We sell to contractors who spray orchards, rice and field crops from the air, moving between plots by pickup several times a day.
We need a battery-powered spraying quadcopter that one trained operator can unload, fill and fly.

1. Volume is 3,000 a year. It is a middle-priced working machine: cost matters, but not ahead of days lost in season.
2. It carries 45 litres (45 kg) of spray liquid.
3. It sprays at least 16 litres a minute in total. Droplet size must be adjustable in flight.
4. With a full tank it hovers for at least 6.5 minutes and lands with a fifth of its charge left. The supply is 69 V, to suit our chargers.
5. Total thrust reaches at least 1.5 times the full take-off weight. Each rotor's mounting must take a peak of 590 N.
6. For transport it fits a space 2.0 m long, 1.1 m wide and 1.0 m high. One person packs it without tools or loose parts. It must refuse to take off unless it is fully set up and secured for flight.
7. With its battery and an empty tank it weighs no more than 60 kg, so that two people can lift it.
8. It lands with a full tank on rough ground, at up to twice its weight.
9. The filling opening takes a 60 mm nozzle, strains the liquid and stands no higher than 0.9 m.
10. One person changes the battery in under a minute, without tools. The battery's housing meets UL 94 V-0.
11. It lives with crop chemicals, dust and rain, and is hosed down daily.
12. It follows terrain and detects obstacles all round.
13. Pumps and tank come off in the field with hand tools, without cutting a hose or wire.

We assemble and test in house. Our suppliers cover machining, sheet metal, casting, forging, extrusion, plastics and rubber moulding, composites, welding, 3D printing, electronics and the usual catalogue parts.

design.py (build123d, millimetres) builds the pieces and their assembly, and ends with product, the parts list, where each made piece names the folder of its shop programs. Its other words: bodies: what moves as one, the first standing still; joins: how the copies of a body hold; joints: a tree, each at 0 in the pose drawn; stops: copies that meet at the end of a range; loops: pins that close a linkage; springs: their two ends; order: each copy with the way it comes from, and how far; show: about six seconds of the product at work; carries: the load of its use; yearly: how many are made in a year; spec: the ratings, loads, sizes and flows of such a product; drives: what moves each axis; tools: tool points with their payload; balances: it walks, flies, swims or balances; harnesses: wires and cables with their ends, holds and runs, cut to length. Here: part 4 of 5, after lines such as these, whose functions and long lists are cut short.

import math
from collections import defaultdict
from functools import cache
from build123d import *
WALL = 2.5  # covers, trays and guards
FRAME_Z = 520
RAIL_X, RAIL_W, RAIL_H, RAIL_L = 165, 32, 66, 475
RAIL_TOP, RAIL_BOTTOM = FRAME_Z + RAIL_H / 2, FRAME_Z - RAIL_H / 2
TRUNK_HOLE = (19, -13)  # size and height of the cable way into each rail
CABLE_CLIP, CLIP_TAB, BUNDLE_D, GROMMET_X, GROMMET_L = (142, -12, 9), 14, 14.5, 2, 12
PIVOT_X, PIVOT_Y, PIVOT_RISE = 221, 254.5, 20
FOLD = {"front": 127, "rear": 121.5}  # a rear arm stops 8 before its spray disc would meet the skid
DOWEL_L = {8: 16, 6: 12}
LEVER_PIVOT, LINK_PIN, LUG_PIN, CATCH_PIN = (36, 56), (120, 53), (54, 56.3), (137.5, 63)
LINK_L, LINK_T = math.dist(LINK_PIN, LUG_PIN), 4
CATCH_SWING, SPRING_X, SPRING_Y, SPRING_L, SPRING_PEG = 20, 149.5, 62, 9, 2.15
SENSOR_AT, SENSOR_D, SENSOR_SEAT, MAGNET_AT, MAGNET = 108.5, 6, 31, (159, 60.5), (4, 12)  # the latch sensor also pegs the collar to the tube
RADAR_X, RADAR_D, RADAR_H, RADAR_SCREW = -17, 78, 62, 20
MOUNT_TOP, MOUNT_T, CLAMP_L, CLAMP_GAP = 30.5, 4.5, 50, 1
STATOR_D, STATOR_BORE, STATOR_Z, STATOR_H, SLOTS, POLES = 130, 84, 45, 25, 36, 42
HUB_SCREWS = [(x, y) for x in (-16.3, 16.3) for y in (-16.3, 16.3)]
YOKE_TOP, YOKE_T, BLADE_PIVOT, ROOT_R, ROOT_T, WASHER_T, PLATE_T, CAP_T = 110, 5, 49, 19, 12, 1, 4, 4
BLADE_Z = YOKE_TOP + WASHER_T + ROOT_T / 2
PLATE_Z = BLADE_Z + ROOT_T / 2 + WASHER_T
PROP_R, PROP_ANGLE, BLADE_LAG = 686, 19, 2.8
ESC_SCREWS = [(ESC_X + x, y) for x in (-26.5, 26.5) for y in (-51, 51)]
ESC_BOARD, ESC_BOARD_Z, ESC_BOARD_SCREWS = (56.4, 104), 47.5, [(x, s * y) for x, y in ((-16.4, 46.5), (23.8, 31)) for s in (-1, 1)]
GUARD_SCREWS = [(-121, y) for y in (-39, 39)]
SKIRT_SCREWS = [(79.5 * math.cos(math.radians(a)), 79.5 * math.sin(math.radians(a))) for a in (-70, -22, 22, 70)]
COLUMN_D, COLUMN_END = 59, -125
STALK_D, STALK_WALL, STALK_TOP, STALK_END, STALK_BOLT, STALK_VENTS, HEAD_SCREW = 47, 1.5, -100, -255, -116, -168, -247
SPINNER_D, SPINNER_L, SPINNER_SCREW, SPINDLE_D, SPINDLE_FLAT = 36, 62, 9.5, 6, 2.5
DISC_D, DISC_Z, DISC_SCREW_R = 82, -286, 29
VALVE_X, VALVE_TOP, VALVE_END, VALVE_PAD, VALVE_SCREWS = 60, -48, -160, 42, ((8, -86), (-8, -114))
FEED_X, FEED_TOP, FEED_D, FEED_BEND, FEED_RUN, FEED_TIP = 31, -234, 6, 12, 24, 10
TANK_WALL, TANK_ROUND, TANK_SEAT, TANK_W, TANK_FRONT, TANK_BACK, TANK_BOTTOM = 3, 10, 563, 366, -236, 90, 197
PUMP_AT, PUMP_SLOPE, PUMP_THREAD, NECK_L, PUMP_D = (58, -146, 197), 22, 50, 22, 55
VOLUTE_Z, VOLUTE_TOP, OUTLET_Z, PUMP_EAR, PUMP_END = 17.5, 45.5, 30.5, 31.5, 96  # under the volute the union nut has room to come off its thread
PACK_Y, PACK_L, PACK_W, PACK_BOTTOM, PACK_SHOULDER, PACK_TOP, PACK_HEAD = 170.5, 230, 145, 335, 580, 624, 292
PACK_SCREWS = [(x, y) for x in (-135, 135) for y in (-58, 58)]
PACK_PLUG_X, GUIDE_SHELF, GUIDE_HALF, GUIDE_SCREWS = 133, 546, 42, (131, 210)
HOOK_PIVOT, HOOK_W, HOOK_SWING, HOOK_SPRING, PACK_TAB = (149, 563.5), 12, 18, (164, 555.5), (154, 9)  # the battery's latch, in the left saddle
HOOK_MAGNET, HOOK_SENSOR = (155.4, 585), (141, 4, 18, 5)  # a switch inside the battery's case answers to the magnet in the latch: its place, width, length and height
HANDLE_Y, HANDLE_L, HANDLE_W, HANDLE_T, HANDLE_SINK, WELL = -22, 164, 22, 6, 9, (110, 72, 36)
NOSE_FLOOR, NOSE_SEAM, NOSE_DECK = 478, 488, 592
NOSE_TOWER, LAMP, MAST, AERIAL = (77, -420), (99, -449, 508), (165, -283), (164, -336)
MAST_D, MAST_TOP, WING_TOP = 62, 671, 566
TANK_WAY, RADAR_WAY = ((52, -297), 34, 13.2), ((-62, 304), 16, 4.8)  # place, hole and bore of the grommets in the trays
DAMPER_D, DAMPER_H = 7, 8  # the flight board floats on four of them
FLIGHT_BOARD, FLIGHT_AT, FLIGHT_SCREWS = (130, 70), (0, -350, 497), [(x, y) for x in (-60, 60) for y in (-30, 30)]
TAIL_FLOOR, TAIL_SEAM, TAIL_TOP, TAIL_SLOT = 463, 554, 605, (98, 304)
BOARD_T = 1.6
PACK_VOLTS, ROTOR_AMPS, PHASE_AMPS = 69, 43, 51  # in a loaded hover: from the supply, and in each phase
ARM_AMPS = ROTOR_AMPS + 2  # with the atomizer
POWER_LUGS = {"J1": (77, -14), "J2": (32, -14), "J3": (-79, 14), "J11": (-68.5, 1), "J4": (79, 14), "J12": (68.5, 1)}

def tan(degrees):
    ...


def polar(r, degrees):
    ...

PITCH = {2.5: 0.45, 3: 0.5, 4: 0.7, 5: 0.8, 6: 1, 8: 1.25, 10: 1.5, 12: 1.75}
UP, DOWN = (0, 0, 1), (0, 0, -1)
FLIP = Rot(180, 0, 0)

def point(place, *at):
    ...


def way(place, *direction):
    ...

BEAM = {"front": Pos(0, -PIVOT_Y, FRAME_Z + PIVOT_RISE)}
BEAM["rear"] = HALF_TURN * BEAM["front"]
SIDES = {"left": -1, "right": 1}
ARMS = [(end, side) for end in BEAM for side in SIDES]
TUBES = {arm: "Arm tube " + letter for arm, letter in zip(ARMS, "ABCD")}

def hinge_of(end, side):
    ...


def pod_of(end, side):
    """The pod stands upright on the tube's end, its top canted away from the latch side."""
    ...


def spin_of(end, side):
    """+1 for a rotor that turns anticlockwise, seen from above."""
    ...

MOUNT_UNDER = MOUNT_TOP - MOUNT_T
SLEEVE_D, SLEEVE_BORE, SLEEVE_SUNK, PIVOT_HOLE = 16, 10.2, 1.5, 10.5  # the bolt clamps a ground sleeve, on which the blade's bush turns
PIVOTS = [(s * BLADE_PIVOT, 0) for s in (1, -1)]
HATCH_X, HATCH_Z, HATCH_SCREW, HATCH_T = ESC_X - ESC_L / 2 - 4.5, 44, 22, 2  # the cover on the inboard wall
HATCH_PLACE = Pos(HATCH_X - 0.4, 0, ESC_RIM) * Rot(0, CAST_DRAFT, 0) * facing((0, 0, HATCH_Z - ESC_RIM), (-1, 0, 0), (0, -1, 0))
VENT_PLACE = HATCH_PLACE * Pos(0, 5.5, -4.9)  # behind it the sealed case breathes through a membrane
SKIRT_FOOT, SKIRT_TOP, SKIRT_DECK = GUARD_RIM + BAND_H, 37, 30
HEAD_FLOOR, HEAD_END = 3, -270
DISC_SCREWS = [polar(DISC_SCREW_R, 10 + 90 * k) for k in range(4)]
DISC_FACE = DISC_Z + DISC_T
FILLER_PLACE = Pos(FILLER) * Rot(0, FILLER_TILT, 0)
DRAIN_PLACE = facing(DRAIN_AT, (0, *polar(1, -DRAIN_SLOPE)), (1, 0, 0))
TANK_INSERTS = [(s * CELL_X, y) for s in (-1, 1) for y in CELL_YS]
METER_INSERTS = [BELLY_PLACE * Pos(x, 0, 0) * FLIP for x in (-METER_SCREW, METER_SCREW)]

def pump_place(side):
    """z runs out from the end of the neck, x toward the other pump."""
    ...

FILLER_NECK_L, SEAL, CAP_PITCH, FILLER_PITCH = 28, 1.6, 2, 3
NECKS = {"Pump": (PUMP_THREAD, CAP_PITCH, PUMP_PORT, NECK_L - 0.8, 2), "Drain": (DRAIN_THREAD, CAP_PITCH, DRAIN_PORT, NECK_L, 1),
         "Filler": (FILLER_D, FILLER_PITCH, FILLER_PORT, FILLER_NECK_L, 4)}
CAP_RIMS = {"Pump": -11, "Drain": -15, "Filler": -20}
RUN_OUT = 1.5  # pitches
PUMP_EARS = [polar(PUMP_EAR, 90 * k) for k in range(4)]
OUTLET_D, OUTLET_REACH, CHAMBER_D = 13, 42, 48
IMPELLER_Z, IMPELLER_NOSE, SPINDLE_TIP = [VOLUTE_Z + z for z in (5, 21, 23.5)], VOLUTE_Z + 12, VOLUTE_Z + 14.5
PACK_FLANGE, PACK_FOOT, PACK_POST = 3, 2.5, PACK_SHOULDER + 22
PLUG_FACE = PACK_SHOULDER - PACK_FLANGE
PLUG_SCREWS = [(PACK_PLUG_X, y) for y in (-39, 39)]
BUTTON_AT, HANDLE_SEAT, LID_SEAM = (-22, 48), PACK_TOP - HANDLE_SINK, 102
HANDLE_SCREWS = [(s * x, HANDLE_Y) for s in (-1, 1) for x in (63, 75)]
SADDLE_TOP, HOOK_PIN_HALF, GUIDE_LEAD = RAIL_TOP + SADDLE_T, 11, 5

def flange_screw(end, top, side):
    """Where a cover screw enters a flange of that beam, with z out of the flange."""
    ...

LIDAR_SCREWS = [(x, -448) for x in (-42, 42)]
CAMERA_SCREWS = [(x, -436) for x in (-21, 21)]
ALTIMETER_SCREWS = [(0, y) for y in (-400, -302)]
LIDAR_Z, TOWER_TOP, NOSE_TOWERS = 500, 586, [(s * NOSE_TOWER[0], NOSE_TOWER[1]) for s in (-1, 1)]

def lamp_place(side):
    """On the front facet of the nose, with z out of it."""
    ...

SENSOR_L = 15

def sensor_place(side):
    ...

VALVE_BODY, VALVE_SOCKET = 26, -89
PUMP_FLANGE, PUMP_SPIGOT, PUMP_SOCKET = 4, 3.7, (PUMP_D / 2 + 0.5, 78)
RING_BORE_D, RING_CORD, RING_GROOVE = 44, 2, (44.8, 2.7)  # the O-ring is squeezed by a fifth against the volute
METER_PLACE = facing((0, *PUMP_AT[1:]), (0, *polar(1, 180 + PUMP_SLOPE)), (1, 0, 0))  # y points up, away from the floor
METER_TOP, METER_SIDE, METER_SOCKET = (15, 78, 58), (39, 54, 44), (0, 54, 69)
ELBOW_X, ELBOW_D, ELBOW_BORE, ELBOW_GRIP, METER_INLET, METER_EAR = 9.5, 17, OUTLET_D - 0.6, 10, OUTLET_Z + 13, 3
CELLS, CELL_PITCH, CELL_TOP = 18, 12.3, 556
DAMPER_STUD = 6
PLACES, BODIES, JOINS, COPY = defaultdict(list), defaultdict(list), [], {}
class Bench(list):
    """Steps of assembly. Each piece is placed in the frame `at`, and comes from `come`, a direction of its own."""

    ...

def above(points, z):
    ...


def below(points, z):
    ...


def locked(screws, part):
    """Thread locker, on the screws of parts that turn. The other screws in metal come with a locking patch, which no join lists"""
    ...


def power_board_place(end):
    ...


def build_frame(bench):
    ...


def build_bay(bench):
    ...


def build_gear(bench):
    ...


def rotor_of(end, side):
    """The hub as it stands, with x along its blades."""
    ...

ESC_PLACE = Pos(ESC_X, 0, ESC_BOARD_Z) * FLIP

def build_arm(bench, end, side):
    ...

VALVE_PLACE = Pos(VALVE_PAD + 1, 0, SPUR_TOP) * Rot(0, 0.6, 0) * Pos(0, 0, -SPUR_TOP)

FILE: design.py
def dress_pod(bench, end, side):
    """Atomizer, controller, guards and propeller."""
    name, pod = f"{end} {side}", pod_of(end, side)
    bench.body, bench.at = name + " arm", pod
    nozzle, disc = Bench(name + " arm", pod), name + " disc"
    head = nozzle.put("Atomizer head")
    COPY[name, "feed"] = nozzle.put("Feed tube", come=DOWN, join=(head, "glue"))
    motor = COPY[name, "spinner"] = [nozzle.place("Atomizer motor", Location()), nozzle.place("Atomizer spindle", Location(), disc)]
    nozzle.step(motor, way(pod, *UP), 60)
    nozzle.screws("Screw M3x8", below([(x, 0) for x in (-SPINNER_SCREW, SPINNER_SCREW)], STALK_END - HEAD_FLOOR))
    nozzle.put("Stalk", travel=80)
    for s in (-1, 1):
        nozzle.screws("Screw M3x5", [Pos(0, s * STALK_D / 2, HEAD_SCREW) * Rot(-90 * s, 0, 0)])
    bench.take(name + " atomizer", nozzle, way(pod, *DOWN), 50)
    wall = COLUMN_D / 2 - 0.75 + (STALK_BOLT + CLAMP_GAP) * tan(0.8)
    bench.screws("Screw M4x60", [Pos(0, wall, STALK_BOLT) * Rot(-90, 0, 0)])
    bench.screws("Nut M4", [Pos(0, -wall, STALK_BOLT) * Rot(90, 0, 0)])
    COPY[name, "valve"] = bench.put("Valve", VALVE_PLACE, (1, 0, 0))
    bench.screws("Screw M4x30", [VALVE_PLACE * Pos(VALVE_BODY, y, z) * Rot(0, 90, 0) for y, z in VALVE_SCREWS])
    controller = Bench(name + " arm", pod)
    COPY[name, "controller"] = controller.put("Controller board", ESC_PLACE)  # its leads are soldered now, while both its faces are free
    controller.put("Thermal pad", join=(COPY[name, "controller"], "glue"))
    case = COPY[name, "case"] = controller.put("Controller case")
    controller.screws("Screw M3x6", [ESC_PLACE * p for p in above(ESC_BOARD_SCREWS, BOARD_T)])
    controller.put("Controller seal", come=DOWN, join=(case, "glue"))
    controller.put("Vent membrane", VENT_PLACE, travel=20, join=(case, "glue"))
    bench.take(name + " controller", controller, way(pod, *UP), 60)
    bench.screws("Screw M3x10", below(ESC_SCREWS, MOUNT_UNDER))
    COPY[name, "bowl"] = bench.place("Guard bowl", Location())
    bench.lead(COPY[name, "bowl"], way(pod, *DOWN) * 60, way(pod, 1, 0, 0) * 6, way(pod, *DOWN) * 270)  # past the valve's coil
    bench.screws("Screw M4x8", below(GUARD_SCREWS, MOUNT_UNDER - 3))
    bench.put("Bumper band", travel=110)
    bench.put("Guard skirt", travel=110)
    bench.screws("Screw 2.9x13", above(SKIRT_SCREWS, SKIRT_FOOT + 3))
    bench.put("Controller cover", HATCH_PLACE, travel=20)
    bench.screws("Screw M3x6", [HATCH_PLACE * Pos(x, 0, HATCH_T) for x in (-HATCH_SCREW, HATCH_SCREW)])
    pair = Bench(disc, pod)
    pair.put("Spray disc")
    pair.put("Disc cover")
    pair.screws("Screw 2.2x9.5", below(DISC_SCREWS, DISC_Z))
    bench.take(name + " disc", pair, way(pod, *DOWN), 40)
    locked(bench.screws("Screw M3x8", below([(0, 0)], DISC_Z), disc), motor[1])

    bench.body, bench.at = name + " rotor", rotor_of(end, side)
    bench.put("Yoke")
    locked(bench.screws("Screw M6x30", above(HUB_SCREWS, YOKE_TOP)), COPY[name, "bell"])
    bench.screws("Blade sleeve", above(PIVOTS, YOKE_TOP - SLEEVE_SUNK))
    COPY[name, "washers"] = bench.screws("Blade washer", above(PIVOTS, YOKE_TOP))
    for k, (x, _) in enumerate(PIVOTS):
        lag = BLADE_LAG if spin_of(end, side) > 0 and k == 1 else 0
        on, body = Pos(x, 0, BLADE_Z) * Rot(0, 0, 180 * k + lag), f"{name} blade {k + 1}"
        bushed = Bench(body, bench.at * on)
        blade = COPY[name, "blade", k] = bushed.put("Anticlockwise blade" if spin_of(end, side) > 0 else "Clockwise blade")
        bushed.put("Blade bush", join=(blade, "press"))
        bench.take(body, bushed, way(pod, *UP), 60)
    bench.screws("Blade washer", above(PIVOTS, PLATE_Z - WASHER_T))
    bench.put("Top plate", Pos(0, 0, PLATE_Z))
    bench.screws("Blade cap", above(PIVOTS, PLATE_Z + PLATE_T))
    for x, y in PIVOTS:
        bench.put("Nut M10", Pos(x, y, YOKE_TOP - YOKE_T) * FLIP, (x / BLADE_PIVOT, 0, 0), 40)
    bench.screws("Bolt M10x40", above(PIVOTS, PLATE_Z + PLATE_T + CAP_T))
    bench.body, bench.at = "frame", Location()


def cover_screws(bench, end, top):
    for side in SIDES:
        seat = flange_screw(end, top, side) * Pos(0, 0, 3)
        bench.lead(bench.place("Screw M4x8", seat), way(seat, *UP) * 9, (0, 0, 50 if top else -50))


def build_boots(bench):
    for end in BEAM:
        on = power_board_place(end)
        boots = bench.screws("Terminal boot", [on * Pos(x, y, BOARD_T) * Rot(0, 0, 180 * (x < 0)) for x, y in POWER_LUGS.values()])
        JOINS.extend([boot, COPY[end, "power"], "glue"] for boot in boots)

def build_nose(bench):
    tray = Bench()
    COPY["tray"] = tray.put("Nose tray")
    COPY["camera"] = tray.put("Camera", come=DOWN)
    COPY["altimeter"] = tray.put("Ground radar", come=DOWN)
    tray.screws("Screw M3x8", above(CAMERA_SCREWS + ALTIMETER_SCREWS, NOSE_FLOOR + WALL))
    tray.screws("Damper", [Pos(FLIGHT_AT) * p for p in above(FLIGHT_SCREWS, -DAMPER_H)])
    COPY["flight"] = tray.put("Flight board", Pos(FLIGHT_AT))
    tray.screws("Screw M3x5", [Pos(FLIGHT_AT) * p for p in above(FLIGHT_SCREWS, BOARD_T)])
    bench.append({"group": "nose tray", "steps": tray})
    bench.lead("@nose tray", (0, 0, -28), (0, -260, 0))
    cover_screws(bench, "front", False)
    COPY["tank grommet"] = bench.put("Tank grommet", Pos(*TANK_WAY[0], NOSE_FLOOR), DOWN, 20, join=(COPY["tray"], "snap"))  # round the loom, whose plugs have passed the open hole
    frame = Bench()
    shell = COPY["nose"] = frame.put("Nose frame")
    for side, s in SIDES.items():
        COPY[side, "lamp"] = frame.put("Lamp", lamp_place(side), join=(shell, "glue"))
        for name, (x, y), z, fastener in (("Satellite antenna", MAST, MAST_TOP, "Nut M12"), ("Aerial", AERIAL, NOSE_DECK + 1, "Nut M6")):
            COPY[side, name] = frame.put(name, Pos(s * x, y, z))
            frame.put(fastener, Pos(s * x, y, z - WALL) * FLIP, travel=200)
    bench.take("nose frame", frame, UP, 130)
    cover_screws(bench, "front", True)
    COPY["lidar"] = bench.put("Laser scanner", travel=120)
    bench.screws("Screw M4x10", below(LIDAR_SCREWS, LIDAR_Z - 3))
    COPY["tail tray"] = bench.put("Tail tray", come=DOWN, travel=100)
    cover_screws(bench, "rear", False)
    COPY["radar grommet"] = bench.put("Radar grommet", Pos(*RADAR_WAY[0], TAIL_FLOOR), DOWN, 20, join=(COPY["tail tray"], "snap"))


CAP_PLACES = {"Filler": FILLER_PLACE * Pos(0, 0, FILLER_NECK_L), "Drain": DRAIN_PLACE}


def build_tank(bench):
    tank = Bench()
    shell = COPY["tank"] = tank.put("Tank")
    for place in above(TANK_INSERTS, TANK_SEAT) + METER_INSERTS:
        tank.put("Tank insert", place, DOWN, 20, join=(shell, "weld"))
    for name, at in CAP_PLACES.items():
        mouth = COPY[name, "neck"] = tank.put(name + " neck", at, join=(shell, "weld"))
        closure = Bench(name.lower() + " cap", at)
        cap = closure.put(name + " cap")
        COPY[name, "gasket"] = closure.put(name + " gasket", come=DOWN, join=(cap, "press"))
        if name == "Filler":
            closure.put("Vent valve", Pos(0, 0, SEAL + 4.5), travel=20, join=(cap, "snap"))
            tank.put("Filler basket", at, travel=130, join=(mouth, "rests"))
        tank.take(name.lower() + " cap", closure, way(at, *UP), 60)
    for side in SIDES:
        tank.put("Pump neck", pump_place(side), join=(shell, "weld"))
    bench.take("tank", tank, UP, 420)
    bench.screws("Screw M6x16", below(TANK_INSERTS, RAIL_TOP - 1))
    for side in SIDES:
        pump, rotor = Bench(at=pump_place(side)), side + " impeller"
        motor = COPY[side, "pump"] = [pump.place("Pump motor", Location()), pump.place("Pump spindle", Location(), rotor)]
        pump.step(motor, UP, 0)
        pump.put("Pump O-ring", Pos(0, 0, VOLUTE_TOP - RING_GROOVE[1] / 2), DOWN, 20)
        pump.put("Impeller", come=DOWN, body=rotor)
        locked(pump.screws("Screw M3x8", below([(0, 0)], IMPELLER_NOSE), rotor), motor[1])
        volute = COPY[side, "volute"] = pump.put("Volute", come=DOWN)
        pump.screws("Screw 3.5x13", above(PUMP_EARS[1:], VOLUTE_TOP + PUMP_FLANGE))
        pump.put("Union nut", come=DOWN)
        pump.put("Pump inlet", come=DOWN, join=(volute, "weld"))
        pump.put("Pump gasket", come=DOWN)
        elbow = COPY[side, "elbow"] = pump.put("Pump elbow", come=(1, 0, 0), travel=15, join=(volute, "press"))
        for place in (Pos(OUTLET_REACH - ELBOW_GRIP + 1.5, 0, OUTLET_Z) * Rot(0, 90, 0), Pos(PUMP_AT[0] - ELBOW_X, 0, METER_INLET + 3.5)):
            pump.append({"put": [clamp := pump.place("Hose clamp", place)], "in_place": "opened"})
            JOINS.append([clamp, elbow, "clamp"])
        bench.take(side + " pump", pump, way(METER_PLACE, *UP), 40)
    meter = COPY["meter"] = bench.put("Flowmeter", METER_PLACE, travel=70)
    JOINS.extend([COPY[side, "elbow"], meter, "press"] for side in SIDES)
    for s, place in zip((-1, 1), METER_INSERTS):
        seat = place * Pos(0, 0, -2 - METER_EAR) * FLIP
        bench.lead(bench.place("Screw M6x12", seat), way(seat, *UP) * 14, (s * 40, 0, 0))


PACK_PLACE = Pos(0, PACK_Y, 0)
HOOK_PLACE = PACK_PLACE * Rot(0, 0, 180)


def build_battery(bench):
    pack = Bench("battery", PACK_PLACE)
    tub = COPY["tub"] = pack.put("Battery tub")
    COPY["cells"] = pack.put("Cell stack", travel=260, join=(tub, "glue"))
    COPY["plug"] = pack.put("Battery plug")
    pack.screws("Screw M3x8", below(PLUG_SCREWS, PLUG_FACE))
    COPY["hook sensor"] = pack.put("Hook sensor", Pos(-HOOK_SENSOR[0], 0, PACK_SHOULDER), join=(tub, "glue"))
    lid = Bench("battery", PACK_PLACE)
    lid.put("Battery lid", join=(tub, "glue"))  # on a bead of sealant
    COPY["button"] = lid.put("Power button", Pos(*BUTTON_AT, PACK_TOP - 0.6))
    lid.put("Nut M12", Pos(*BUTTON_AT, PACK_TOP - WALL) * FLIP)
    lid.put("Battery handle", Pos(0, HANDLE_Y, HANDLE_SEAT + HANDLE_T / 2))
    lid.screws("Screw 3.5x16", above(HANDLE_SCREWS, HANDLE_SEAT + HANDLE_T))
    pack.take("battery lid", lid, UP, 60)
    pack.screws("Screw 3.5x13", below(PACK_SCREWS, PACK_POST - 3))
    bench.take("battery", pack, UP, 320)
    COPY["hook spring"] = bench.put("Catch spring", HOOK_PLACE * Pos(HOOK_SPRING[0], 0, HOOK_SPRING[1]), travel=20)
    COPY["hook"] = bench.place("Battery latch", HOOK_PLACE, "battery latch")
    bench.lead(COPY["hook"], (0, 0, 3), (-10.5, 0, 6), (0, 0, 70))
    bench.put("Pin 4x22", HOOK_PLACE * Pos(HOOK_PIVOT[0], -HOOK_PIN_HALF, HOOK_PIVOT[1]) * Rot(-90, 0, 0), DOWN, 25, join=(COPY["left", "guide"], "press"))
    bench.put("Catch magnet", HOOK_PLACE * Pos(HOOK_MAGNET[0], -HOOK_W / 2, HOOK_MAGNET[1]) * Rot(-90, 0, 0), DOWN, 20, body="battery latch", join=(COPY["hook"], "glue"))


ORDER = Bench()
build_frame(ORDER)
build_gear(ORDER)
build_bay(ORDER)
for arm in ARMS:
    build_arm(ORDER, *arm)
build_boots(ORDER)
build_nose(ORDER)
build_tank(ORDER)
for arm in ARMS:
    dress_pod(ORDER, *arm)
ORDER.put("Nose cover", travel=130)
ORDER.screws("Screw 3.5x13", below(NOSE_TOWERS, TOWER_TOP - 3))
build_battery(ORDER)
ORDER.put("Tail cover", travel=100)
cover_screws(ORDER, "rear", True)


# ---------------------------------------------------------------- the pieces

BLACK, DARK_GREY, BLUE, NATURAL, CARBON = "#1c1c1e plastic", "#38393d plastic", "#2355b4 plastic", "#c9cbcd plastic", "#333335 plastic"
BLACK_METAL, BLACK_PAINT, BLUE_METAL = "#2e2e30 anodised aluminium", "#222224 paint", "#3f6fd6 anodised aluminium"
MADE = {
    "Left rail": ("left_rail", "aluminium 6061-T6", BLACK_METAL),
    "Right rail": ("right_rail", "aluminium 6061-T6", BLACK_METAL),
    "Beam": ("beam", "aluminium 6061-T6", BLACK_METAL),
    "Corner block A": ("block_a", "aluminium 6061-T6", BLACK_METAL),
    "Corner block B": ("block_b", "aluminium 6061-T6", BLACK_METAL),
    "Cheek A": ("cheek_a", "aluminium 7075-T6", BLACK_METAL),
    "Cheek B": ("cheek_b", "aluminium 7075-T6", BLACK_METAL),
    "Cheek C": ("cheek_c", "aluminium 7075-T6", BLACK_METAL),
    "Cheek D": ("cheek_d", "aluminium 7075-T6", BLACK_METAL),
    "Fold pin": ("fold_pin", "stainless steel 420", "stainless steel"),
    "Lever post": ("lever_post", "stainless steel 420", "stainless steel"),
    "Root socket A": ("socket_a", "aluminium A380", BLACK_PAINT),
    "Root socket B": ("socket_b", "aluminium A380", BLACK_PAINT),
    "Latch lever": ("lever", "aluminium A380", BLACK_PAINT),
    "Latch link": ("link", "structural steel S355", "zinc steel"),
    "Catch": ("catch", "PA6-GF30", BLACK),
    "Catch spring": ("catch_spring", "stainless steel 304", "stainless steel"),
    "Latch collar": ("collar", "PA6-GF30", BLACK),
    "Upper stowage clip": ("upper_clip", "PA6-GF30", BLACK),
    "Upper jaw liner": ("upper_liner", "TPU", "black rubber"),
    "Lower jaw liner": ("lower_liner", "TPU", "black rubber"),
    "Lower stowage clip": ("lower_clip", "PA6-GF30", BLACK),
    "Skid": ("skid", "aluminium 6061-T6", BLACK_PAINT),
    "Leg socket A": ("leg_socket_a", "PA6-GF30", BLACK),
    "Leg socket B": ("leg_socket_b", "PA6-GF30", BLACK),
    "Tee half A": ("tee_a", "PA6-GF30", BLACK),
    "Tee half B": ("tee_b", "PA6-GF30", BLACK),
    "Front crossbar": ("front_bar", "aluminium 6061-T6", BLACK_PAINT),
    "Rear crossbar": ("rear_bar", "aluminium 6061-T6", BLACK_PAINT),
    "Radar saddle": ("radar_saddle", "PA6-GF30", BLACK),
    "Motor mount": ("motor_mount", "aluminium A380", BLACK_PAINT),
    "Grommet": ("grommet", "TPU", "black rubber"),
    "Tube strap": ("tube_strap", "PA6-GF30", BLACK),
    "Motor base": ("motor_base", "aluminium A380", BLACK_PAINT),
    "Bell": ("bell", "aluminium A380", BLACK_PAINT),
    "Shaft": ("shaft", "stainless steel 420", "stainless steel"),
    "Yoke": ("yoke", "aluminium A380", BLACK_PAINT),
    "Top plate": ("top_plate", "aluminium 7075-T6", BLACK_METAL),
    "Blade cap": ("blade_cap", "aluminium 6061-T6", BLACK_METAL),
    "Blade sleeve": ("blade_sleeve", "stainless steel 420", "stainless steel"),
    "Anticlockwise blade": ("ccw_blade", "PA6-GF30", CARBON),
    "Clockwise blade": ("cw_blade", "PA6-GF30", CARBON),
    "Controller case": ("controller_case", "aluminium A380", BLACK_PAINT),
    "Controller cover": ("controller_cover", "PA6-GF30", BLACK),
    "Controller seal": ("controller_seal", "TPU", "black rubber"),
    "Controller board": ("controller_board", "FR4", "green"),
    "Guard bowl": ("guard_bowl", "ASA", BLUE),
    "Guard skirt": ("guard_skirt", "ASA", BLUE),
    "Bumper band": ("bumper_band", "TPU", "black rubber"),
    "Atomizer bracket": ("atomizer_bracket", "aluminium A380", BLACK_PAINT),
    "Stalk": ("stalk", "aluminium 6061-T6", BLUE_METAL),
    "Atomizer head": ("atomizer_head", "aluminium A380", BLACK_PAINT),
    "Feed tube": ("feed_tube", "stainless steel 316", "stainless steel"),
    "Spray disc": ("spray_disc", "acetal (POM)", DARK_GREY),
    "Disc cover": ("disc_cover", "acetal (POM)", BLACK),
    "Tank": ("tank", "HDPE", NATURAL),
    "Filler neck": ("filler_neck", "HDPE", NATURAL),
    "Filler cap": ("filler_cap", "PP", "#a9b2b6 plastic"),
    "Drain neck": ("drain_neck", "HDPE", NATURAL),
    "Drain cap": ("drain_cap", "PP", BLACK),
    "Pump neck": ("pump_neck", "HDPE", NATURAL),
    "Union nut": ("union_nut", "PP-GF30", BLACK),
    "Pump inlet": ("pump_inlet", "PP-GF30", BLACK),
    "Volute": ("volute", "PP-GF30", BLACK),
    "Impeller": ("impeller", "PP-GF30", BLACK),
    "Battery tub": ("battery_tub", "PC-ABS V0", BLACK),
    "Battery lid": ("battery_lid", "PC-ABS V0", "#bfc1c4 plastic"),
    "Battery handle": ("battery_handle", "aluminium 6061-T6", BLACK_METAL),
    "Battery guide": ("battery_guide", "PA6-GF30", BLACK),
    "Battery latch": ("battery_latch", "aluminium 6061-T6", BLACK_METAL),
    "Nose tray": ("nose_tray", "ASA", DARK_GREY),
    "Nose frame": ("nose_frame", "ASA", DARK_GREY),
    "Nose cover": ("nose_cover", "ASA", BLUE),
    "Tail tray": ("tail_tray", "ASA", DARK_GREY),
    "Tail cover": ("tail_cover", "ASA", BLUE),
    "Power board": ("power_board", "FR4", "green"),
    "Rear power board": ("rear_power_board", "FR4", "green"),
    "Flight board": ("flight_board", "FR4", "green"),
}
STANDARD = {"Bolt M10x40": "ISO10642 M10x40", "Bolt M8x12": "ISO7380 M8x12", "Bolt M8x16": "ISO7380 M8x16", "Bolt M8x25": "ISO7380 M8x25", "Bolt M8x35": "ISO7380 M8x35",
            "Locknut M5": "ISO4035 M5", "Nut M10": "ISO7040 M10", "Nut M12": "ISO4035 M12", "Nut M4": "ISO10511 M4", "Nut M5": "ISO7040 M5",
            "Nut M6": "ISO4035 M6", "Pin 4x22": "ISO2338 4x22", "Screw 2.2x9.5": "TAPPING 2.2x9.5", "Screw 2.9x13": "TAPPING 2.9x13",
            "Screw 3.5x13": "TAPPING 3.5x13", "Screw 3.5x16": "TAPPING 3.5x16", "Screw M3x10": "ISO4762 M3x10",
            "Screw M3x5": "ISO7380 M3x5", "Screw M3x6": "ISO7380 M3x6", "Screw M3x8": "ISO4762 M3x8", "Screw M4x10": "ISO7380 M4x10",
            "Screw M4x12": "ISO7380 M4x12", "Screw M4x20": "ISO4762 M4x20", "Screw M4x30": "ISO4762 M4x30", "Screw M4x35": "ISO4762 M4x35",
            "Screw M4x6": "ISO7380 M4x6", "Screw M4x60": "ISO4762 M4x60", "Screw M4x8": "ISO7380 M4x8", "Screw M5x10": "ISO7380 M5x10",
            "Screw M5x12": "ISO7380 M5x12", "Screw M5x20": "ISO4762 M5x20", "Screw M5x50": "ISO4762 M5x50", "Screw M5x8": "ISO7380 M5x8", "Screw M6x12": "ISO7380 M6x12", "Screw M6x16": "ISO7380 M6x16",
            "Screw M6x30": "ISO4762 M6x30", "Setscrew M5x12": "ISO4026 M5x12"}


def thread(d, start, end, pitch=None, male=False):
    return {"male": male, "d": d, "pitch": pitch or PITCH[d], "from": list(start), "to": list(end)}


def sockets(d, points, z0, z1):
    return [thread(d, (x, y, z0), (x, y, z1)) for x, y in points]


def unit(name, material, finish, grams, threads=()):
    return {"bought": name, "material": material, "finish": finish, "grams": grams, **({"threads": list(threads)} if threads else {})}


STATOR = "wound stator 130 x 25, 36 slots, 45 KV, 69 V, 3000 W, each coil sealed in epoxy resin and the gaps between coils left open, with three leads"
SPINNER = "brushless motor 36 x 62 with its own driver, 69 V, 120 W, 12000 rpm, IP67"
PUMP_MOTOR = "brushless pump motor 55 x 54 with its own driver, M12 socket, shaft seal and grooved spigot, 69 V, 150 W, 9000 rpm, IP67"
BOUGHT = {
    **{name: unit(f"carbon fibre tube 50 x 46 x 773, cut and drilled for the {end} {side} arm", "carbon fibre epoxy", CARBON, 360) for (end, side), name in TUBES.items()},
    "Latch sensor": unit("sealed reed switch M6 x 15 with a 1 m lead, IP67", "PA6", BLACK, 1, [thread(SENSOR_D, (0, 0, 0), (0, 0, -SENSOR_L), male=True)]),
    "Catch magnet": unit("rod magnet 4 x 12, epoxy coated", "NdFeB", BLACK, 1.1),
    "Wave spring": {**unit("wave spring washer 36.5 x 41 x 0.4 for a 42 mm bearing, 3 high, 150 N at 1.5", "spring steel", "blackened steel", 0.9), "flexible": True},
    "Fold bush": unit("flanged composite bush 12 x 14 x 12, flange 20", "mild steel strip with sintered bronze and PTFE lining", "tin-plated steel", 4.9),
    "Stator stack": unit(STATOR, "electrical steel", "#3c5a46 paint", 760),
    "Stator windings": unit(STATOR, "copper", "copper", 520),
    "Magnet ring": unit("outrunner magnet ring 142 x 42, 42 poles", "steel with NdFeB magnets", BLACK_PAINT, 560),
    "Bearing outer ring": {"bought": "BEARING 6004"},
    "Bearing inner ring": {"bought": "BEARING 6004"},
    "Shaft washer": unit("large or penny washer ISO7093 M8, 24 x 2, zinc steel", "mild steel", "zinc steel", 6),
    "Blade washer": unit("ptfe washer M16, 16.3 x 36 x 1", "PTFE", "#2a2a2a plastic", 2),
    "Blade bush": unit("composite bush 16 x 18 x 10", "mild steel strip with sintered bronze and PTFE lining", "tin-plated steel", 4),
    "Thermal pad": unit("thermal gap pad 34 x 24, 1.5 thick squeezed to 1, 3 W/mK", "silicone", "grey rubber", 3),
    "Vent membrane": unit("self-adhesive vent, 7 mm: a breathing membrane on a polyester backing, IP67", "PET", "white plastic", 0.02),
    "Damper": unit("silicone gel bobbin 7 x 8, M3 stud and nut, 0.2 N/mm", "stainless steel and silicone gel", "#3d6fb0 plastic", 0.9,
                   [thread(3, (0, 0, 0), (0, 0, -DAMPER_STUD), -PITCH[3], True), *sockets(3, [(0, 0)], DAMPER_H, DAMPER_H - 4.5)]),
    "Terminal boot": unit("insulating boot for an M5 ring terminal", "silicone", "black rubber", 1),
    "Cable clip": unit("nylon P-clip 14.5 mm for M4", "PA6", BLACK, 1.5),
    "Cable bush": unit("flanged nylon bush 17 x 19 x 16", "PA6", BLACK, 1.1),
    "Board rest": unit("self-adhesive nylon rest button 6 x 5", "PA6", "white plastic", 0.2),
    "Board spacer": unit("nylon spacer sleeve 3.2 x 6 x 5", "PA6", "white plastic", 0.1),
    "Atomizer motor": unit(SPINNER, "aluminium", "aluminium", 215, sockets(3, [(x, 0) for x in (-SPINNER_SCREW, SPINNER_SCREW)], STALK_END, STALK_END + 7)),
    "Atomizer spindle": unit(SPINNER, "stainless steel", "stainless steel", 8, sockets(3, [(0, 0)], DISC_FACE, DISC_FACE + 8)),
    "Valve": unit("solenoid shut-off valve 12 V 4 W, closed at rest, 8 mm hose nuts, FKM seals, M8 socket", "PP", BLACK, 75),
    "Pump motor": unit(PUMP_MOTOR, "aluminium", BLACK_PAINT, 350),
    "Pump spindle": unit(PUMP_MOTOR, "stainless steel", "stainless steel", 5, sockets(3, [(0, 0)], SPINDLE_TIP, SPINDLE_TIP + 8)),
    "Pump O-ring": {"bought": "ORING 44x2", "material": "rubber FKM"},
    "Vent valve": unit("duckbill vent valve for an 8 mm hole, FKM", "rubber FKM", "black rubber", 0.7),
    "Filler basket": unit("filler basket strainer 84 x 90, 50 mesh", "PP", NATURAL, 30),
    "Tank grommet": unit("split rubber grommet for a 34 mm hole, 13 mm bore, 2.5 mm panel", "rubber EPDM", "black rubber", 7),
    "Radar grommet": unit("split rubber grommet for a 16 mm hole, 5 mm bore, 2.5 mm panel", "rubber EPDM", "black rubber", 1.7),
    **{f"Dowel {d}x{length}": unit(f"hardened dowel pin {d} m6 x {length}, stainless steel, ISO 8734", "stainless steel 420", "stainless steel", round(0.006 * d * d * length, 1))
       for d, length in ((5, 16), (5, 20), *DOWEL_L.items())},
    "Striker pin": unit("grooved pin 4 x 45, stainless steel, ISO 8740", "stainless steel 303", "stainless steel", 4.4),
    "Flowmeter": unit("two-channel ultrasonic flowmeter 12 V, CAN, 1 to 15 L/min a channel, 13 mm hose tails, M8 socket", "PP", DARK_GREY, 140),
    "Pump elbow": unit("moulded hose elbow, 90 degrees, for 13 mm tails, FKM", "rubber FKM", "black rubber", 7),
    "Hose clamp": unit("stepless open ear clamp 17 x 5, stainless steel", "stainless steel 304", "stainless steel", 1.3),
    "Load cell": unit("planar load cell 50 kg, 12 V, CAN", "aluminium", "#55565a paint", 42),
    "Tank insert": unit("blind spin-weld boss with a moulded-in stainless M6 nut", "HDPE", NATURAL, 6, sockets(6, [(0, 0)], -2, 10)),
    "Filler gasket": unit("flat gasket 100 x 109 x 2, EPDM", "rubber EPDM", "black rubber", 5),
    "Drain gasket": unit("flat gasket 30 x 40 x 2, FKM", "rubber FKM", "black rubber", 2),
    "Pump gasket": unit("flat gasket 38 x 47 x 2, FKM", "rubber FKM", "black rubber", 2.5),
    "Cell stack": unit("lithium pouch cell module 18S, 69 V, 29 Ah, with protection board, electronic switch (250 A, 500 A for 30 s), fuse, thermistors and an input for a reed switch", "lithium cells", "aluminium", 12400),
    "Battery plug": unit("finger-safe battery receptacle, 2 x 250 A and 4 signal pins, of which two break first and turn the pack off; with its panel gasket", "PBT", BLACK, 70, sockets(3, PLUG_SCREWS, PACK_SHOULDER, PACK_SHOULDER + 7)),
    "Battery socket": unit("blade battery header in a cup that floats 1.5 each way, 2 x 250 A and 4 signal pins, with the presence link", "PBT", BLACK, 85),
    "Hook sensor": unit("sealed reed switch 18 x 4 x 5 with a lead, closes at 3 mT", "PBT", BLACK, 1),
    "Power button": unit("sealed push button 12 mm, 12 V 1 A", "stainless steel", "stainless steel", 9, [thread(12, (0, 0, 0), (0, 0, -16), male=True)]),
    "Laser scanner": unit("solid-state lidar with perception computer, 12 V 9 W, CAN, IP67", "aluminium", "#18181a plastic", 520, sockets(4, LIDAR_SCREWS, LIDAR_Z, LIDAR_Z + 9)),
    "Camera": unit("pilot's camera with video link, 12 V 3 W, CAN, IP67", "PC", BLACK, 75, sockets(3, CAMERA_SCREWS, NOSE_FLOOR, NOSE_FLOOR - 8)),
    "Ground radar": unit("terrain-following radar 12 V 3 W, CAN, IP67", "PC", "#2b2b2d plastic", 130, sockets(3, ALTIMETER_SCREWS, NOSE_FLOOR, NOSE_FLOOR - 8)),
    "Radar": unit("360 degree obstacle radar 12 V 5 W, CAN, IP67", "PC", "#303032 plastic", 260, sockets(4, [(0, y) for y in (-RADAR_SCREW, RADAR_SCREW)], 0, -10)),
    "Lamp": unit("sealed LED work lamp 28 mm, 12 V 3 W", "PC", "white plastic", 14),
    "Satellite antenna": unit("RTK helix antenna with receiver, 12 V 1 W, CAN", "PC", DARK_GREY, 55, [thread(12, (0, 0, 0), (0, 0, -12), male=True)]),
    "Aerial": unit("915 MHz helical stub aerial with U.FL lead", "TPU", DARK_GREY, 9, [thread(6, (0, 0, 0), (0, 0, -9), male=True)]),
}
CAP_THREADS = {name + " neck": thread(d, (0, 0, -pitch), (0, 0, 3 - length + RUN_OUT * pitch), pitch, True) for name, (d, pitch, _, length, _) in NECKS.items()}
CAP_THREADS |= {cap: thread(NECKS[name][0], (0, 0, CAP_RIMS[name]), (0, 0, -NECKS[name][1]), NECKS[name][1]) for name, cap in (("Filler", "Filler cap"), ("Drain", "Drain cap"), ("Pump", "Union nut"))}
PIECES = {name: {"folder": folder, "material": material, "finish": finish, **({"threads": [CAP_THREADS[name]]} if name in CAP_THREADS else {})} for name, (folder, material, finish) in MADE.items()}
PIECES |= BOUGHT | {name: {"bought": standard, "finish": "stainless steel"} for name, standard in STANDARD.items()}

# ---------------------------------------------------------------- how it moves

# The pumps give up to 2 bar, and 20 L/min together; a disc takes 2.5 L/min at 12000 rpm, or 5 L/min at 6000.
JOINTS, LOOPS, STOPS, SPRINGS, DRIVES = [], [], [], [], []
BLADE_FOLD, BLADE_LEADS, BLADE_TRAILS = 90, 111.5, 108.8  # side by side, and as far as each edge can swing
# Where the folded blades point while an arm swings, in degrees from the arm's own direction toward its latch side
TRAILING, LEADING, AHEAD = 172, -85, 0
FOLD_GIVE = 0.05  # the hand works the toggle, and the arm follows it; at dead centre the arm is drawn a little harder onto its stop screws


def hinge(name, on, moves, place, at=(0, 0, 0), turn=1, **more):
    JOINTS.append({"name": name, "type": "hinge", "on": on, "moves": moves, "at": list(point(place, *at)), "axis": list(way(place, 0, 0, turn)), **more})


def knee(fold):
    """How far link and lever have opened, from their rest past dead centre, at that angle of the arm."""
    lever = math.dist(LEVER_PIVOT, LINK_PIN)
    spread = lambda lug: math.degrees(math.acos((lever ** 2 + LINK_L ** 2 - math.dist(LEVER_PIVOT, lug) ** 2) / (2 * lever * LINK_L)))
    return round(spread(LUG_PIN) + spread(tuple(Vector(LUG_PIN).rotate(Axis.Z, -fold))[:2]), 2)


def stowed(end, side, pointing):
    """Both blades folded side by side, and the rotor turned so that they point that way."""
    name, pod, spin = f"{end} {side}", pod_of(end, side), spin_of(end, side)
    hub, latch = way(rotor_of(end, side), 1, 0, 0), math.copysign(1, way(hinge_of(end, side), 0, 1, 0).dot(way(pod, 0, 1, 0)))
    stands = math.degrees(math.atan2(hub.dot(way(pod, 0, 1, 0)), hub.dot(way(pod, 1, 0, 0))))
    turn = (-spin * stands - 90) % 360 + spin * latch * pointing
    return {name + " rotor": round(turn, 1), name + " blade 1": BLADE_FOLD, name + " blade 2": -BLADE_FOLD - (BLADE_LAG if spin > 0 else 0)}


for end, side in ARMS:
    name, at, pod, hub = f"{end} {side}", hinge_of(end, side), pod_of(end, side), rotor_of(end, side)
    first = {name + " catch": CATCH_SWING, **stowed(end, side, TRAILING if end == "front" else LEADING)}
    if end == "front":
        first |= {f"rear {side} catch": CATCH_SWING, **stowed("rear", side, LEADING), f"rear {side} lever": knee(FOLD["rear"])}
    hinge(name + " fold", "frame", name + " arm", at, turn=-1, range=[-FOLD_GIVE, FOLD[end] + FOLD_GIVE], holds_by=[COPY[name, "catch"], COPY[name, "striker"]])
    hinge(name + " link", name + " arm", name + " link", at, (*LUG_PIN, 0))
    hinge(name + " lever", name + " link", name + " lever", at, (*LINK_PIN, 0), -1, range=[0, knee(FOLD[end])], after=first,
          holds_by=[COPY[name, "tube"], COPY[end, side, "liner"]] if end == "front" else "hand")  # a front arm rises into its jaw, a rear one sinks into it
    hinge(name + " catch", name + " lever", name + " catch", at, (*CATCH_PIN, 0), range=[0, CATCH_SWING])
    LOOPS.append({"between": [name + " lever", "frame"], "at": list(point(at, *LEVER_PIVOT, 0)), "axis": list(way(at, *UP))})
    STOPS += [{"joint": name + " fold", "at": 0, "between": [COPY[name, "stop", -SIDES[side]], COPY[end, side, "cheek", 1]]},
              {"joint": name + " lever", "at": 0, "between": [COPY[name, "lever"], COPY[name, "striker"]]},
              {"joint": name + " lever", "at": knee(FOLD[end]), "between": [COPY[name, "tube"], COPY[end, side, "liner"]]},
              *({"joint": name + " catch", "at": angle, "between": [COPY[name, "catch"], COPY[name, "lever"]]} for angle in (0, CATCH_SWING))]
    SPRINGS.append({"copy": COPY[name, "spring"], "from": [name + " lever", list(point(at, SPRING_X, SPRING_Y + SPRING_L, 0))], "to": [name + " catch", list(point(at, SPRING_X, SPRING_Y, 0))]})
    hinge(name + " rotor", name + " arm", name + " rotor", pod, (0, 0, STATOR_Z), spin_of(end, side))
    hinge(name + " disc", name + " arm", name + " disc", pod, (0, 0, STALK_END))
    for k, s in enumerate((1, -1)):
        lag = BLADE_LAG if spin_of(end, side) > 0 and k else 0
        hinge(f"{name} blade {k + 1}", name + " rotor", f"{name} blade {k + 1}", hub, (s * BLADE_PIVOT, 0, BLADE_Z), spin_of(end, side), range=[-BLADE_TRAILS - lag, BLADE_LEADS - lag],
              holds_by=[COPY[name, "washers"][k], COPY[name, "blade", k]])
    DRIVES += [{"joint": name + " rotor", "by": [COPY[name, "stator"], COPY[name, "ring"]], "rated": 16, "peak": 35, "speed": 14400},
               {"joint": name + " disc", "by": COPY[name, "spinner"], "rated": 0.09, "peak": 0.2, "speed": 72000}]
for side in SIDES:
    hinge(side + " impeller", "frame", side + " impeller", pump_place(side), (0, 0, VOLUTE_TOP))
    DRIVES.append({"joint": side + " impeller", "by": COPY[side, "pump"], "rated": 0.15, "peak": 0.3, "speed": 54000})
for name, at in CAP_PLACES.items():
    pitch = NECKS[name][1]
    JOINTS.append({"name": name.lower() + " cap", "type": "screw", "on": "frame", "moves": name.lower() + " cap", "at": list(at.position), "axis": list(way(at, *UP)), "pitch": pitch,
                   "range": [0, 360 * math.ceil(-CAP_RIMS[name] / pitch)], "comes_out": True, "holds_by": [COPY[name, "gasket"], COPY[name, "neck"]]})
hinge("battery latch", "frame", "battery latch", HOOK_PLACE * Pos(HOOK_PIVOT[0], 0, HOOK_PIVOT[1]) * Rot(-90, 0, 0), range=[0, HOOK_SWING])
JOINTS.append({"name": "battery", "type": "slide", "on": "frame", "moves": "battery", "at": [0, PACK_Y, PACK_BOTTOM], "axis": list(UP), "range": [0, 300], "comes_out": True,
               "after": {"battery latch": HOOK_SWING}, "holds_by": "hand"})  # with its latch open it is lifted by its handle
STOPS += [{"joint": "battery", "at": 0, "between": [COPY["tub"], COPY["left", "guide"]]},
          *({"joint": "battery latch", "at": angle, "between": [COPY["hook"], COPY["left", "guide"]]} for angle in (0, HOOK_SWING))]
SPRINGS.append({"copy": COPY["hook spring"], **{key: [body, list(point(HOOK_PLACE, HOOK_SPRING[0], 0, HOOK_SPRING[1] + z))] for key, body, z in (("from", "frame", 0), ("to", "battery latch", SPRING_L))}})

WORK = {**{f"{end} {side} {part}": turns * 360 for end, side in ARMS for part, turns in (("rotor", 3), ("disc", 6))}, **{side + " impeller": 1800 for side in SIDES}}


def stow(end, pointing):
    return {joint: value + WORK.get(joint, 0) for side in SIDES for joint, value in stowed(end, side, pointing).items()}


def fold(end, angle):
    return {f"{end} {side} lever": knee(angle) for side in SIDES}


SHOW = [{"move": WORK, "seconds": 2.6, "steady": True},
        {"move": stow("front", TRAILING) | stow("rear", LEADING) | {f"{end} {side} catch": CATCH_SWING for end, side in ARMS}, "seconds": 1},
        {"move": fold("rear", 92), "seconds": 0.9}, {"move": fold("rear", FOLD["rear"]) | stow("rear", AHEAD), "seconds": 0.6},
        {"move": fold("front", FOLD["front"]), "seconds": 1.2}]


# ---------------------------------------------------------------- wiring and hoses

# +69V  battery, 18 cells, 185 A in a loaded hover; its electronic switch is the main switch and the stop, and shuts only while the pack stands in its socket.
#       Two pairs of 16 mm2 carry half each to a power board. Each feeds two rotor controllers (M5 lugs, AWG10, 45 A); the front one also feeds both pumps (2.2 A each, fused 3 A).
#       Each rotor controller drives its motor (AWG10, 51 A, 135 A for seconds) and limits that current itself, feeds its atomizer (1.7 A, fused 3 A) and switches its valve from 12 V of its own.
# +12V  40 W converter on each power board. Front: flight board with scanner, camera, ground radar, antennas and lamps (1.9 A, a fuse for each); flowmeter and load cells (fused 1 A).
#       Rear: radar, and a standby supply for the flight processor (fused 1 A each).
# CAN   one bus joins only the flight board and the rotor controllers; SENSE, a second, serves pumps, flowmeter, load cells, radars, battery and the sensors in the nose.
# ENABLE, from the flight board, arms the four rotor controllers; without it they let the rotors coast and shut the valves. It is given only once all four report their arm's catch home, and the battery its latch.
# All plugs are sealed, and the bullets lie in adhesive-lined shrink sleeves. The scales stand in for a level sensor

HARNESSES, HERE, LAST_OF_TANK = [], Location(), COPY["meter"]
HOSE, BY_LENGTH = {"kind": "black PU hose 8x6", "d": 8}, "by the length of its lead"
CAN_CORES = [("ENABLE", "white"), ("CANH", "yellow"), ("CANL", "green"), ("GND", "black")]
TRUNK_CORES = [("ENABLE", "white", 0.01), ("CANH", "yellow", 0.05), ("CANL", "green", 0.05), ("GND", "black", 0.2), ("+12V_STANDBY", "orange", 0.2), ("SENSE_H", "blue", 0.05), ("SENSE_L", "grey", 0.05),
               ("+12V_NOSE", "red", 2)]
SENSOR_CORES = [("+12V", "red"), ("SENSE_H", "yellow"), ("SENSE_L", "green"), ("GND", "black")]


def at(place, *points):
    return [[round(v, 2) for v in point(place, *p)] for p in points]


def toward(place, direction):
    return [round(v, 4) for v in way(place, *direction).normalized()]


def end_on(copy, by, place, where, out, **more):
    return {"on": copy, "by": by, "at": at(place, where)[0], "out": toward(place, out), **more}


def lead(copy, place, where, out, row=None, pitch=None):
    """The wires that a bought unit comes with."""
    return end_on(copy, "lead", place, where, out, **({"row": toward(place, row), "pitch": pitch} if row else {}))


def port(copy, ref, **more):
    return {"board": copy, "ref": ref, **more}


def sealed(copy, ref, keyed, **more):
    """A JST JWPF socket."""
    return port(copy, ref, keyed=keyed, amps=3, mm2=0.34, **more)


def hold(place, where, along, **how):
    return {**how, "at": at(place, where)[0], "along": toward(place, along)}


def run(a, length, points, b, cover=None):
    """From one end or hold to the next, with its free length."""
    return {"via": [a, length, *points, b], **({"cover": cover} if cover else {})}


def cable(kind, d, a, b, cores):
    return {"kind": kind, "d": d, "from": a, "to": b, "cores": [[net, str(i), str(j), colour, amps] for net, i, j, colour, amps in cores]}


def data_cable(a, b, cores):
    return cable("2x2x0.14 twisted pair cable", 4, a, b, cores)


def bus_cores(supply, first, second=(1, 2, 3, 4), amps=0.3):
    return list(zip((supply, "SENSE_H", "SENSE_L", "GND"), first, second, ("red", "yellow", "green", "black"), (amps, 0.05, 0.05, amps)))


def bullets(body, place, where, out, mate, **more):
    """One side of an inline joint; its wires lie one above the other."""
    return {"by": "bullet", "body": body, "at": at(place, where)[0], "out": toward(place, out), "row": toward(place, UP), "pitch": 7.5, "mates": mate, "amps": 100, "mm2": 6, **more}


def harness(name, after, ends, runs, holds=None, wires=(), cables=()):
    HARNESSES.append({"name": name, "after": after, "ends": ends, "holds": holds or {}, "runs": runs, "wires": list(wires), "cables": list(cables)})

def wire_arm(end, side):
    name, s, beam, pod = f"{end} {side}", SIDES[side], BEAM[end], pod_of(end, side)
    sided = lambda place, *points: at(place, *((s * x, y, z) for x, y, z in points))
    power, esc, valve = COPY[end, "power"], COPY[name, "controller"], pod * VALVE_PLACE
    outlet, out = (METER_TOP, (0, 1, 0)) if end == "front" else (METER_SIDE, (s, 0, 0))
    title, arm, fitted = name.capitalize(), name + " arm", f"@{name} controller"
    joint = {"supply": (-52, 52, 12), "motor": (-66, -52, 12)}
    ends = {"plus": port(power, "J3" if s < 0 else "J4", by="ring M5", out=[s, 0, 0]), "minus": port(power, "J11" if s < 0 else "J12", by="ring M5", out=[s, 0, 0]),
            "bus": sealed(power, "J5" if s < 0 else "J6", BY_LENGTH),
            "supply": bullets(arm, pod, joint["supply"], (1, 0, 0), f"{title} controller supply.joint", after=fitted), "command": sealed(esc, "J3", BY_LENGTH, fitted_in_place=True),
            "latch": lead(COPY[name, "sensor"], hinge_of(end, side) * sensor_place(side), (0, 0, -SENSOR_L), DOWN),
            "meter": end_on(COPY["meter"], "fitting", METER_PLACE, (s * outlet[0], *outlet[1:]), out, after=LAST_OF_TANK),
            "valve": end_on(COPY[name, "valve"], "fitting", valve, (VALVE_X - VALVE_PAD, 0, VALVE_TOP), UP, after=COPY[name, "valve"])}
    holds = {"clip": hold(beam, (s * CABLE_CLIP[0], *CABLE_CLIP[1:]), (1, 0, 0), by=COPY[end, side, "cable clip"]),
             "grommet": hold(pod, (GROMMET_X + GROMMET_L / 2, 0, 0), (1, 0, 0), by=COPY[name, "grommet"])}
    if end == "front":
        hose = [run("meter", 405, sided(HERE, (16, -243, 275), (45, -270, 350), (110, -306, 438), (123, -319, 480), (115, -315, 515), (108, -294, 540), (122, -273, 548)), "clip")]
    else:
        holds |= {"tank": hold(HERE, (s * 148, -60, 330), (0, 1, 0.55), by="tape", on=COPY["tank"], after=LAST_OF_TANK), "leg": hold(HERE, (s * 161.5, 210, 420), (0, 1, 0), tie=COPY[side, "skid"])}
        hose = [run("meter", 265, sided(HERE, (95, -207, 234), (140, -170, 264)), "tank"), run("tank", 300, sided(HERE, (153, 70, 395)), "leg"),
                run("leg", 230, sided(HERE, (145, 260, 417), (110, 295, 432), (100, 303, 462), (106, 288, 484), (124, 271, 490)), "clip")]
    runs = [run("plus", 55 + 4 * s, [], "clip"), run("minus", 65 + 4 * s, [], "clip"),
            run("bus", 122 + 8 * s, sided(beam, *([(90, -46, -12)] if s < 0 else [(62, -46, 5), (86, -40, 4)]), (110, -30, 1), (126, -15, 8)), "clip"),
            run("latch", 650, at(pod, *((x, 0, -8) for x in (-570, -440, -320, -200, -80))), "grommet"),
            run("clip", 905, [*at(hinge_of(end, side), (-22, 41, 0), (2, 39, 0), (30, 28, 0)), *at(pod, (-620, 10, 0), (-500, -10, 0), (-380, 10, 0), (-260, -10, 0), (-140, 8, 0))], "grommet", "braid"),
            run("grommet", 165, at(pod, (34, 4, 6), (50, 24, 10), (38, 48, 12), (0, 52, 12)), "supply", "sleeve"),
            run("grommet", 270, at(pod, (36, 6, 0), (54, 26, 0), (36, 46, -1), (0, 44, -2), (-76, 44, -1), (-100, 37, 5)), "command"),
            run("grommet", 85, at(pod, (36, -2, -5), (56, 0, -24)), "valve"), *hose]
    commands = [(net if net != "GND" else "GND>SIGNAL_GND", k, k, colour, 0.05) for k, (net, colour) in enumerate(CAN_CORES, 1)]
    supply = [("+69V", "plus", "red"), ("GND", "minus", "black")]
    harness(title + " arm", COPY[name, "striker"], ends, runs, holds, [[net, lug + ".1", f"supply.{k}", f"AWG10 {colour} silicone", ARM_AMPS] for k, (net, lug, colour) in enumerate(supply, 1)],
            [data_cable("bus", "command", commands), cable("2x0.14 PUR cable", 2.4, "latch", "command", [("LATCH", 1, 5, "brown", 0.01), ("LATCH_GND", 2, 6, "blue", 0.01)]),
             {**HOSE, "from": "meter", "to": "valve"}])
    harness(title + " controller supply", esc, {"pads": port(esc, "J1"), "joint": bullets(arm, pod, joint["supply"], (-1, 0, 0), f"{title} arm.supply", after=fitted)},
            [run("pads", 60, at(pod, (-99, 48, 24)), "joint")],
            wires=[[net, f"pads.{k}", f"joint.{k}", f"AWG10 {colour} silicone", ARM_AMPS] for k, (net, _, colour) in enumerate(supply, 1)])

    phases = {phase: at(pod, (*polar(57.5, angle), STATOR_Z - 5))[0] for phase, angle in zip("UVW", (230, 240, 250))}
    phase_wires = lambda start, pins: [[phase, f"{start}.{pin}", f"joint.{k}", f"AWG10 {colour} silicone", PHASE_AMPS] for k, (phase, pin, colour) in enumerate(zip("UVW", pins, ("blue", "yellow", "orange")), 1)]
    harness(title + " motor", COPY[name, "striker"],
            {"motor": {**lead(COPY[name, "windings"], pod, (*polar(57.5, 240), STATOR_Z - 5), DOWN), "pins": phases},
             "joint": bullets(arm, pod, joint["motor"], (1, 0, 0), f"{title} controller phases.joint", after=fitted)}, [run("motor", 45, at(pod, (-31, -51, 22)), "joint")], wires=phase_wires("motor", "UVW"))
    harness(title + " controller phases", esc, {"pads": port(esc, "J2"), "joint": bullets(arm, pod, joint["motor"], (-1, 0, 0), f"{title} motor.joint", after=fitted)},
            [run("pads", 48, at(pod, (-100, -48, 24)), "joint")], wires=phase_wires("pads", "123"))

    spinner = [("+69V_DISC", 1, 1, "red", 1.7), ("GND", 2, 2, "black", 1.7), ("DISC_PWM", 3, 3, "white", 0.01), ("DISC_TACH", 4, 4, "grey", 0.01)]
    harness(title + " atomizer", COPY[name, "valve"],
            {"plug": sealed(esc, "J4", BY_LENGTH, fitted_in_place=True), "motor": lead(COPY[name, "spinner"][0], pod, (0, 0, STALK_END + SPINNER_L), UP),
             "coil": end_on(COPY[name, "valve"], "M8 3", valve, (VALVE_BODY + 8, 0, VALVE_SOCKET), UP, after=COPY[name, "bowl"], fitted_in_place=True)},
            [run("plug", 160, at(pod, (-100, -37, 5), (-80, -42, 0), (-30, -42, 1)), "tape"),
             run("tape", 245, at(pod, (36, -34, 2), (39, -16, -12), (32.5, -2, -32), (28, 0, -55), (14, 0, -90), (11, 0, -118), (2, 0, -160)), "motor", "sleeve"),
             run("tape", 120, at(pod, (40, -37, 4), (58, -20, -6), (70, -10, -24), (76, -2, -44)), "coil")],
            {"tape": hold(pod, (17, -41.2, 6), (1, 0, 0), by="tape", on=COPY[name, "mount"])},
            cables=[cable("4x0.34 PUR cable", 4.4, "plug", "motor", spinner), cable("2x0.25 PUR cable", 3.2, "plug", "coil", [("+12V", 5, 1, "red", 0.33), ("VALVE", 6, 3, "black", 0.33)])])

    harness(title + " feed hose", COPY[name, "bowl"],
            {"valve": end_on(COPY[name, "valve"], "fitting", valve, (VALVE_X - VALVE_PAD, 0, VALVE_END), DOWN), "feed": end_on(COPY[name, "feed"], "fitting", pod, (FEED_X, 0, FEED_TOP), UP)},
            [run("valve", 83, [], "feed")], cables=[{"kind": "white PU hose 8x5", "d": 8, "from": "valve", "to": "feed"}])  # stretched over the 6 mm feed tube


def wire_supply():
    ways = {"front": [run("socket", 140, at(HERE, (134, 120, 553), (141, 92, 533), (152, 66, 521)), "entry", "sleeve"), {**run("entry", 248, [], "exit"), "in": COPY["right", "rail"]},
                      run("exit", 102, at(HERE, (RAIL_X, -254, 527), (157, -273, 525), (135, -277, 524)), "fork", "sleeve")],
            "rear": [run("socket", 178, at(HERE, (143, 238, 558), (157, 272, 555), (151, 296, 546), (132, 298, 525), (118, 285, 517)), "fork", "sleeve")]}
    in_rail = {"entry": hold(HERE, (RAIL_X, 25, FRAME_Z), (0, 1, 0)), "exit": hold(HERE, (RAIL_X, -222, FRAME_Z + 6.5), (0, 1, 0))}
    for end, s in (("front", -1), ("rear", 1)):
        beam, board, face = BEAM[end], COPY[end, "power"], (PACK_PLUG_X, PACK_Y + s * 22, GUIDE_SHELF + 16)
        pins = {pin: at(HERE, (face[0] + x, face[1], face[2] + z))[0] for pin, x, z in (("1", 5, 0), ("2", -5, 0), *((("H", 1, -7), ("L", -1, -7)) if s > 0 else ()))}
        ends = {"socket": {**lead(COPY["socket"], HERE, face, (0, s, 0)), "pins": pins}, "plus": port(board, "J1", by="ring M5", out=[1, 0, 0]), "minus": port(board, "J2", by="ring M5", out=[1, 0, 0])}
        runs = [*ways[end], run("fork", 34, [], "plus"), run("fork", 79, at(beam, (92, -28, -14), (68, -27, -14)), "minus")]
        amps = 2 * ARM_AMPS + 4 * (end == "front")
        wires = [["+69V", "socket.1", "plus.1", "16 mm2 red silicone", amps], ["GND", "socket.2", "minus.1", "16 mm2 black silicone", amps]]
        if end == "rear":
            ends["data"] = port(board, "J9")
            runs.append(run("fork", 125, at(beam, (90, -38, -10), (56, -48, -6), (38, -44, 10)), "data", "twisted"))
            wires += [["SENSE_H", "socket.H", "data.1", "AWG26 yellow", 0.05], ["SENSE_L", "socket.L", "data.2", "AWG26 green", 0.05]]
        harness(end.capitalize() + " supply", COPY["socket"], ends, runs, {"fork": hold(beam, (112, -23, -15), (1, -0.2 * (s > 0), 0)), **(in_rail if end == "front" else {})}, wires)

    half = [(-76, -48, -15), (-100, -46, -16), (-130, -34, -16), (-155, -20, -14), (-RAIL_X, 0, TRUNK_HOLE[1])]
    harness("Bus link", COPY["socket"], {end: sealed(COPY[end, "power"], "J7", "by a yellow label", fitted_in_place=end == "rear") for end in BEAM},
            [run("front", 185, at(BEAM["front"], *half), "entry", "sleeve"), {**run("entry", 445, [], "exit"), "in": COPY["left", "rail"]},
             run("exit", 185, at(BEAM["rear"], *half[::-1]), "rear", "sleeve")],
            {name: hold(BEAM[end], (-RAIL_X, PIVOT_Y - 222, TRUNK_HOLE[1]), (0, 1, 0)) for name, end in (("entry", "front"), ("exit", "rear"))},
            cables=[cable("4x2x0.14 twisted pair cable", 5, "front", "rear", [(net, k, k, colour, amps) for k, (net, colour, amps) in enumerate(TRUNK_CORES[:-1], 1)])])

    rows = {"1": -27, "2": -17, "3": -7, "4": 3, "H": 10, "L": 12, "P": 14, "R": 16}
    side_of = lambda copy, x, z, out: {**lead(copy, PACK_PLACE, (x, -10, z), (out, 0, 0)), "pins": {pin: at(PACK_PLACE, (x, y, z))[0] for pin, y in rows.items()}}
    harness("Battery leads", COPY["plug"], {"cells": side_of(COPY["cells"], 50, CELL_TOP + 17, 1), "plug": side_of(COPY["plug"], PACK_PLUG_X - 9, PACK_SHOULDER + 11, -1)}, [run("cells", 79, [], "plug")],
            wires=[*([net, f"cells.{k}", f"plug.{k}", f"AWG4 {colour} silicone", 2 * ARM_AMPS + 2] for k, (net, colour) in enumerate([("+69V", "red")] * 2 + [("GND", "black")] * 2, 1)),
                   ["SENSE_H", "cells.H", "plug.H", "AWG28 yellow", 0.05], ["SENSE_L", "cells.L", "plug.L", "AWG28 green", 0.05],
                   ["PRESENT", "cells.P", "plug.P", "AWG28 white", 0.01], ["PRESENT_RETURN", "cells.R", "plug.R", "AWG28 grey", 0.01]])
    harness("Battery button", COPY["plug"], {"cells": end_on(COPY["cells"], "JST GH 2", PACK_PLACE, (-70, 16, CELL_TOP + 22), UP, row=[1, 0, 0]),
                                             "button": lead(COPY["button"], PACK_PLACE, (*BUTTON_AT, PACK_TOP - 16.6), DOWN, (1, 0, 0), 2)},
            [run("cells", 130, at(PACK_PLACE, (-78, 30, 596), (-75, 56, 590), (-40, 58, 582)), "button")],
            wires=[["WAKE", "cells.1", "button.1", "AWG28 white", 0.01], ["GND", "cells.2", "button.2", "AWG28 black", 0.01]])
    harness("Battery hook", COPY["hook sensor"], {"cells": lead(COPY["cells"], PACK_PLACE, (-97, 0, CELL_TOP + 22), UP),
                                                  "switch": lead(COPY["hook sensor"], PACK_PLACE, (-140.5, 0, PACK_SHOULDER + HOOK_SENSOR[3]), UP)},
            [run("cells", 76, at(PACK_PLACE, (-103.4, 0, 600.4), (-118.8, 0, 606.8), (-134.1, 0, 600.4)), "switch")],
            cables=[cable("2x0.14 PUR cable", 2.4, "cells", "switch", [("HOOK", 5, 1, "brown", 0.01), ("HOOK_GND", 6, 2, "blue", 0.01)])])
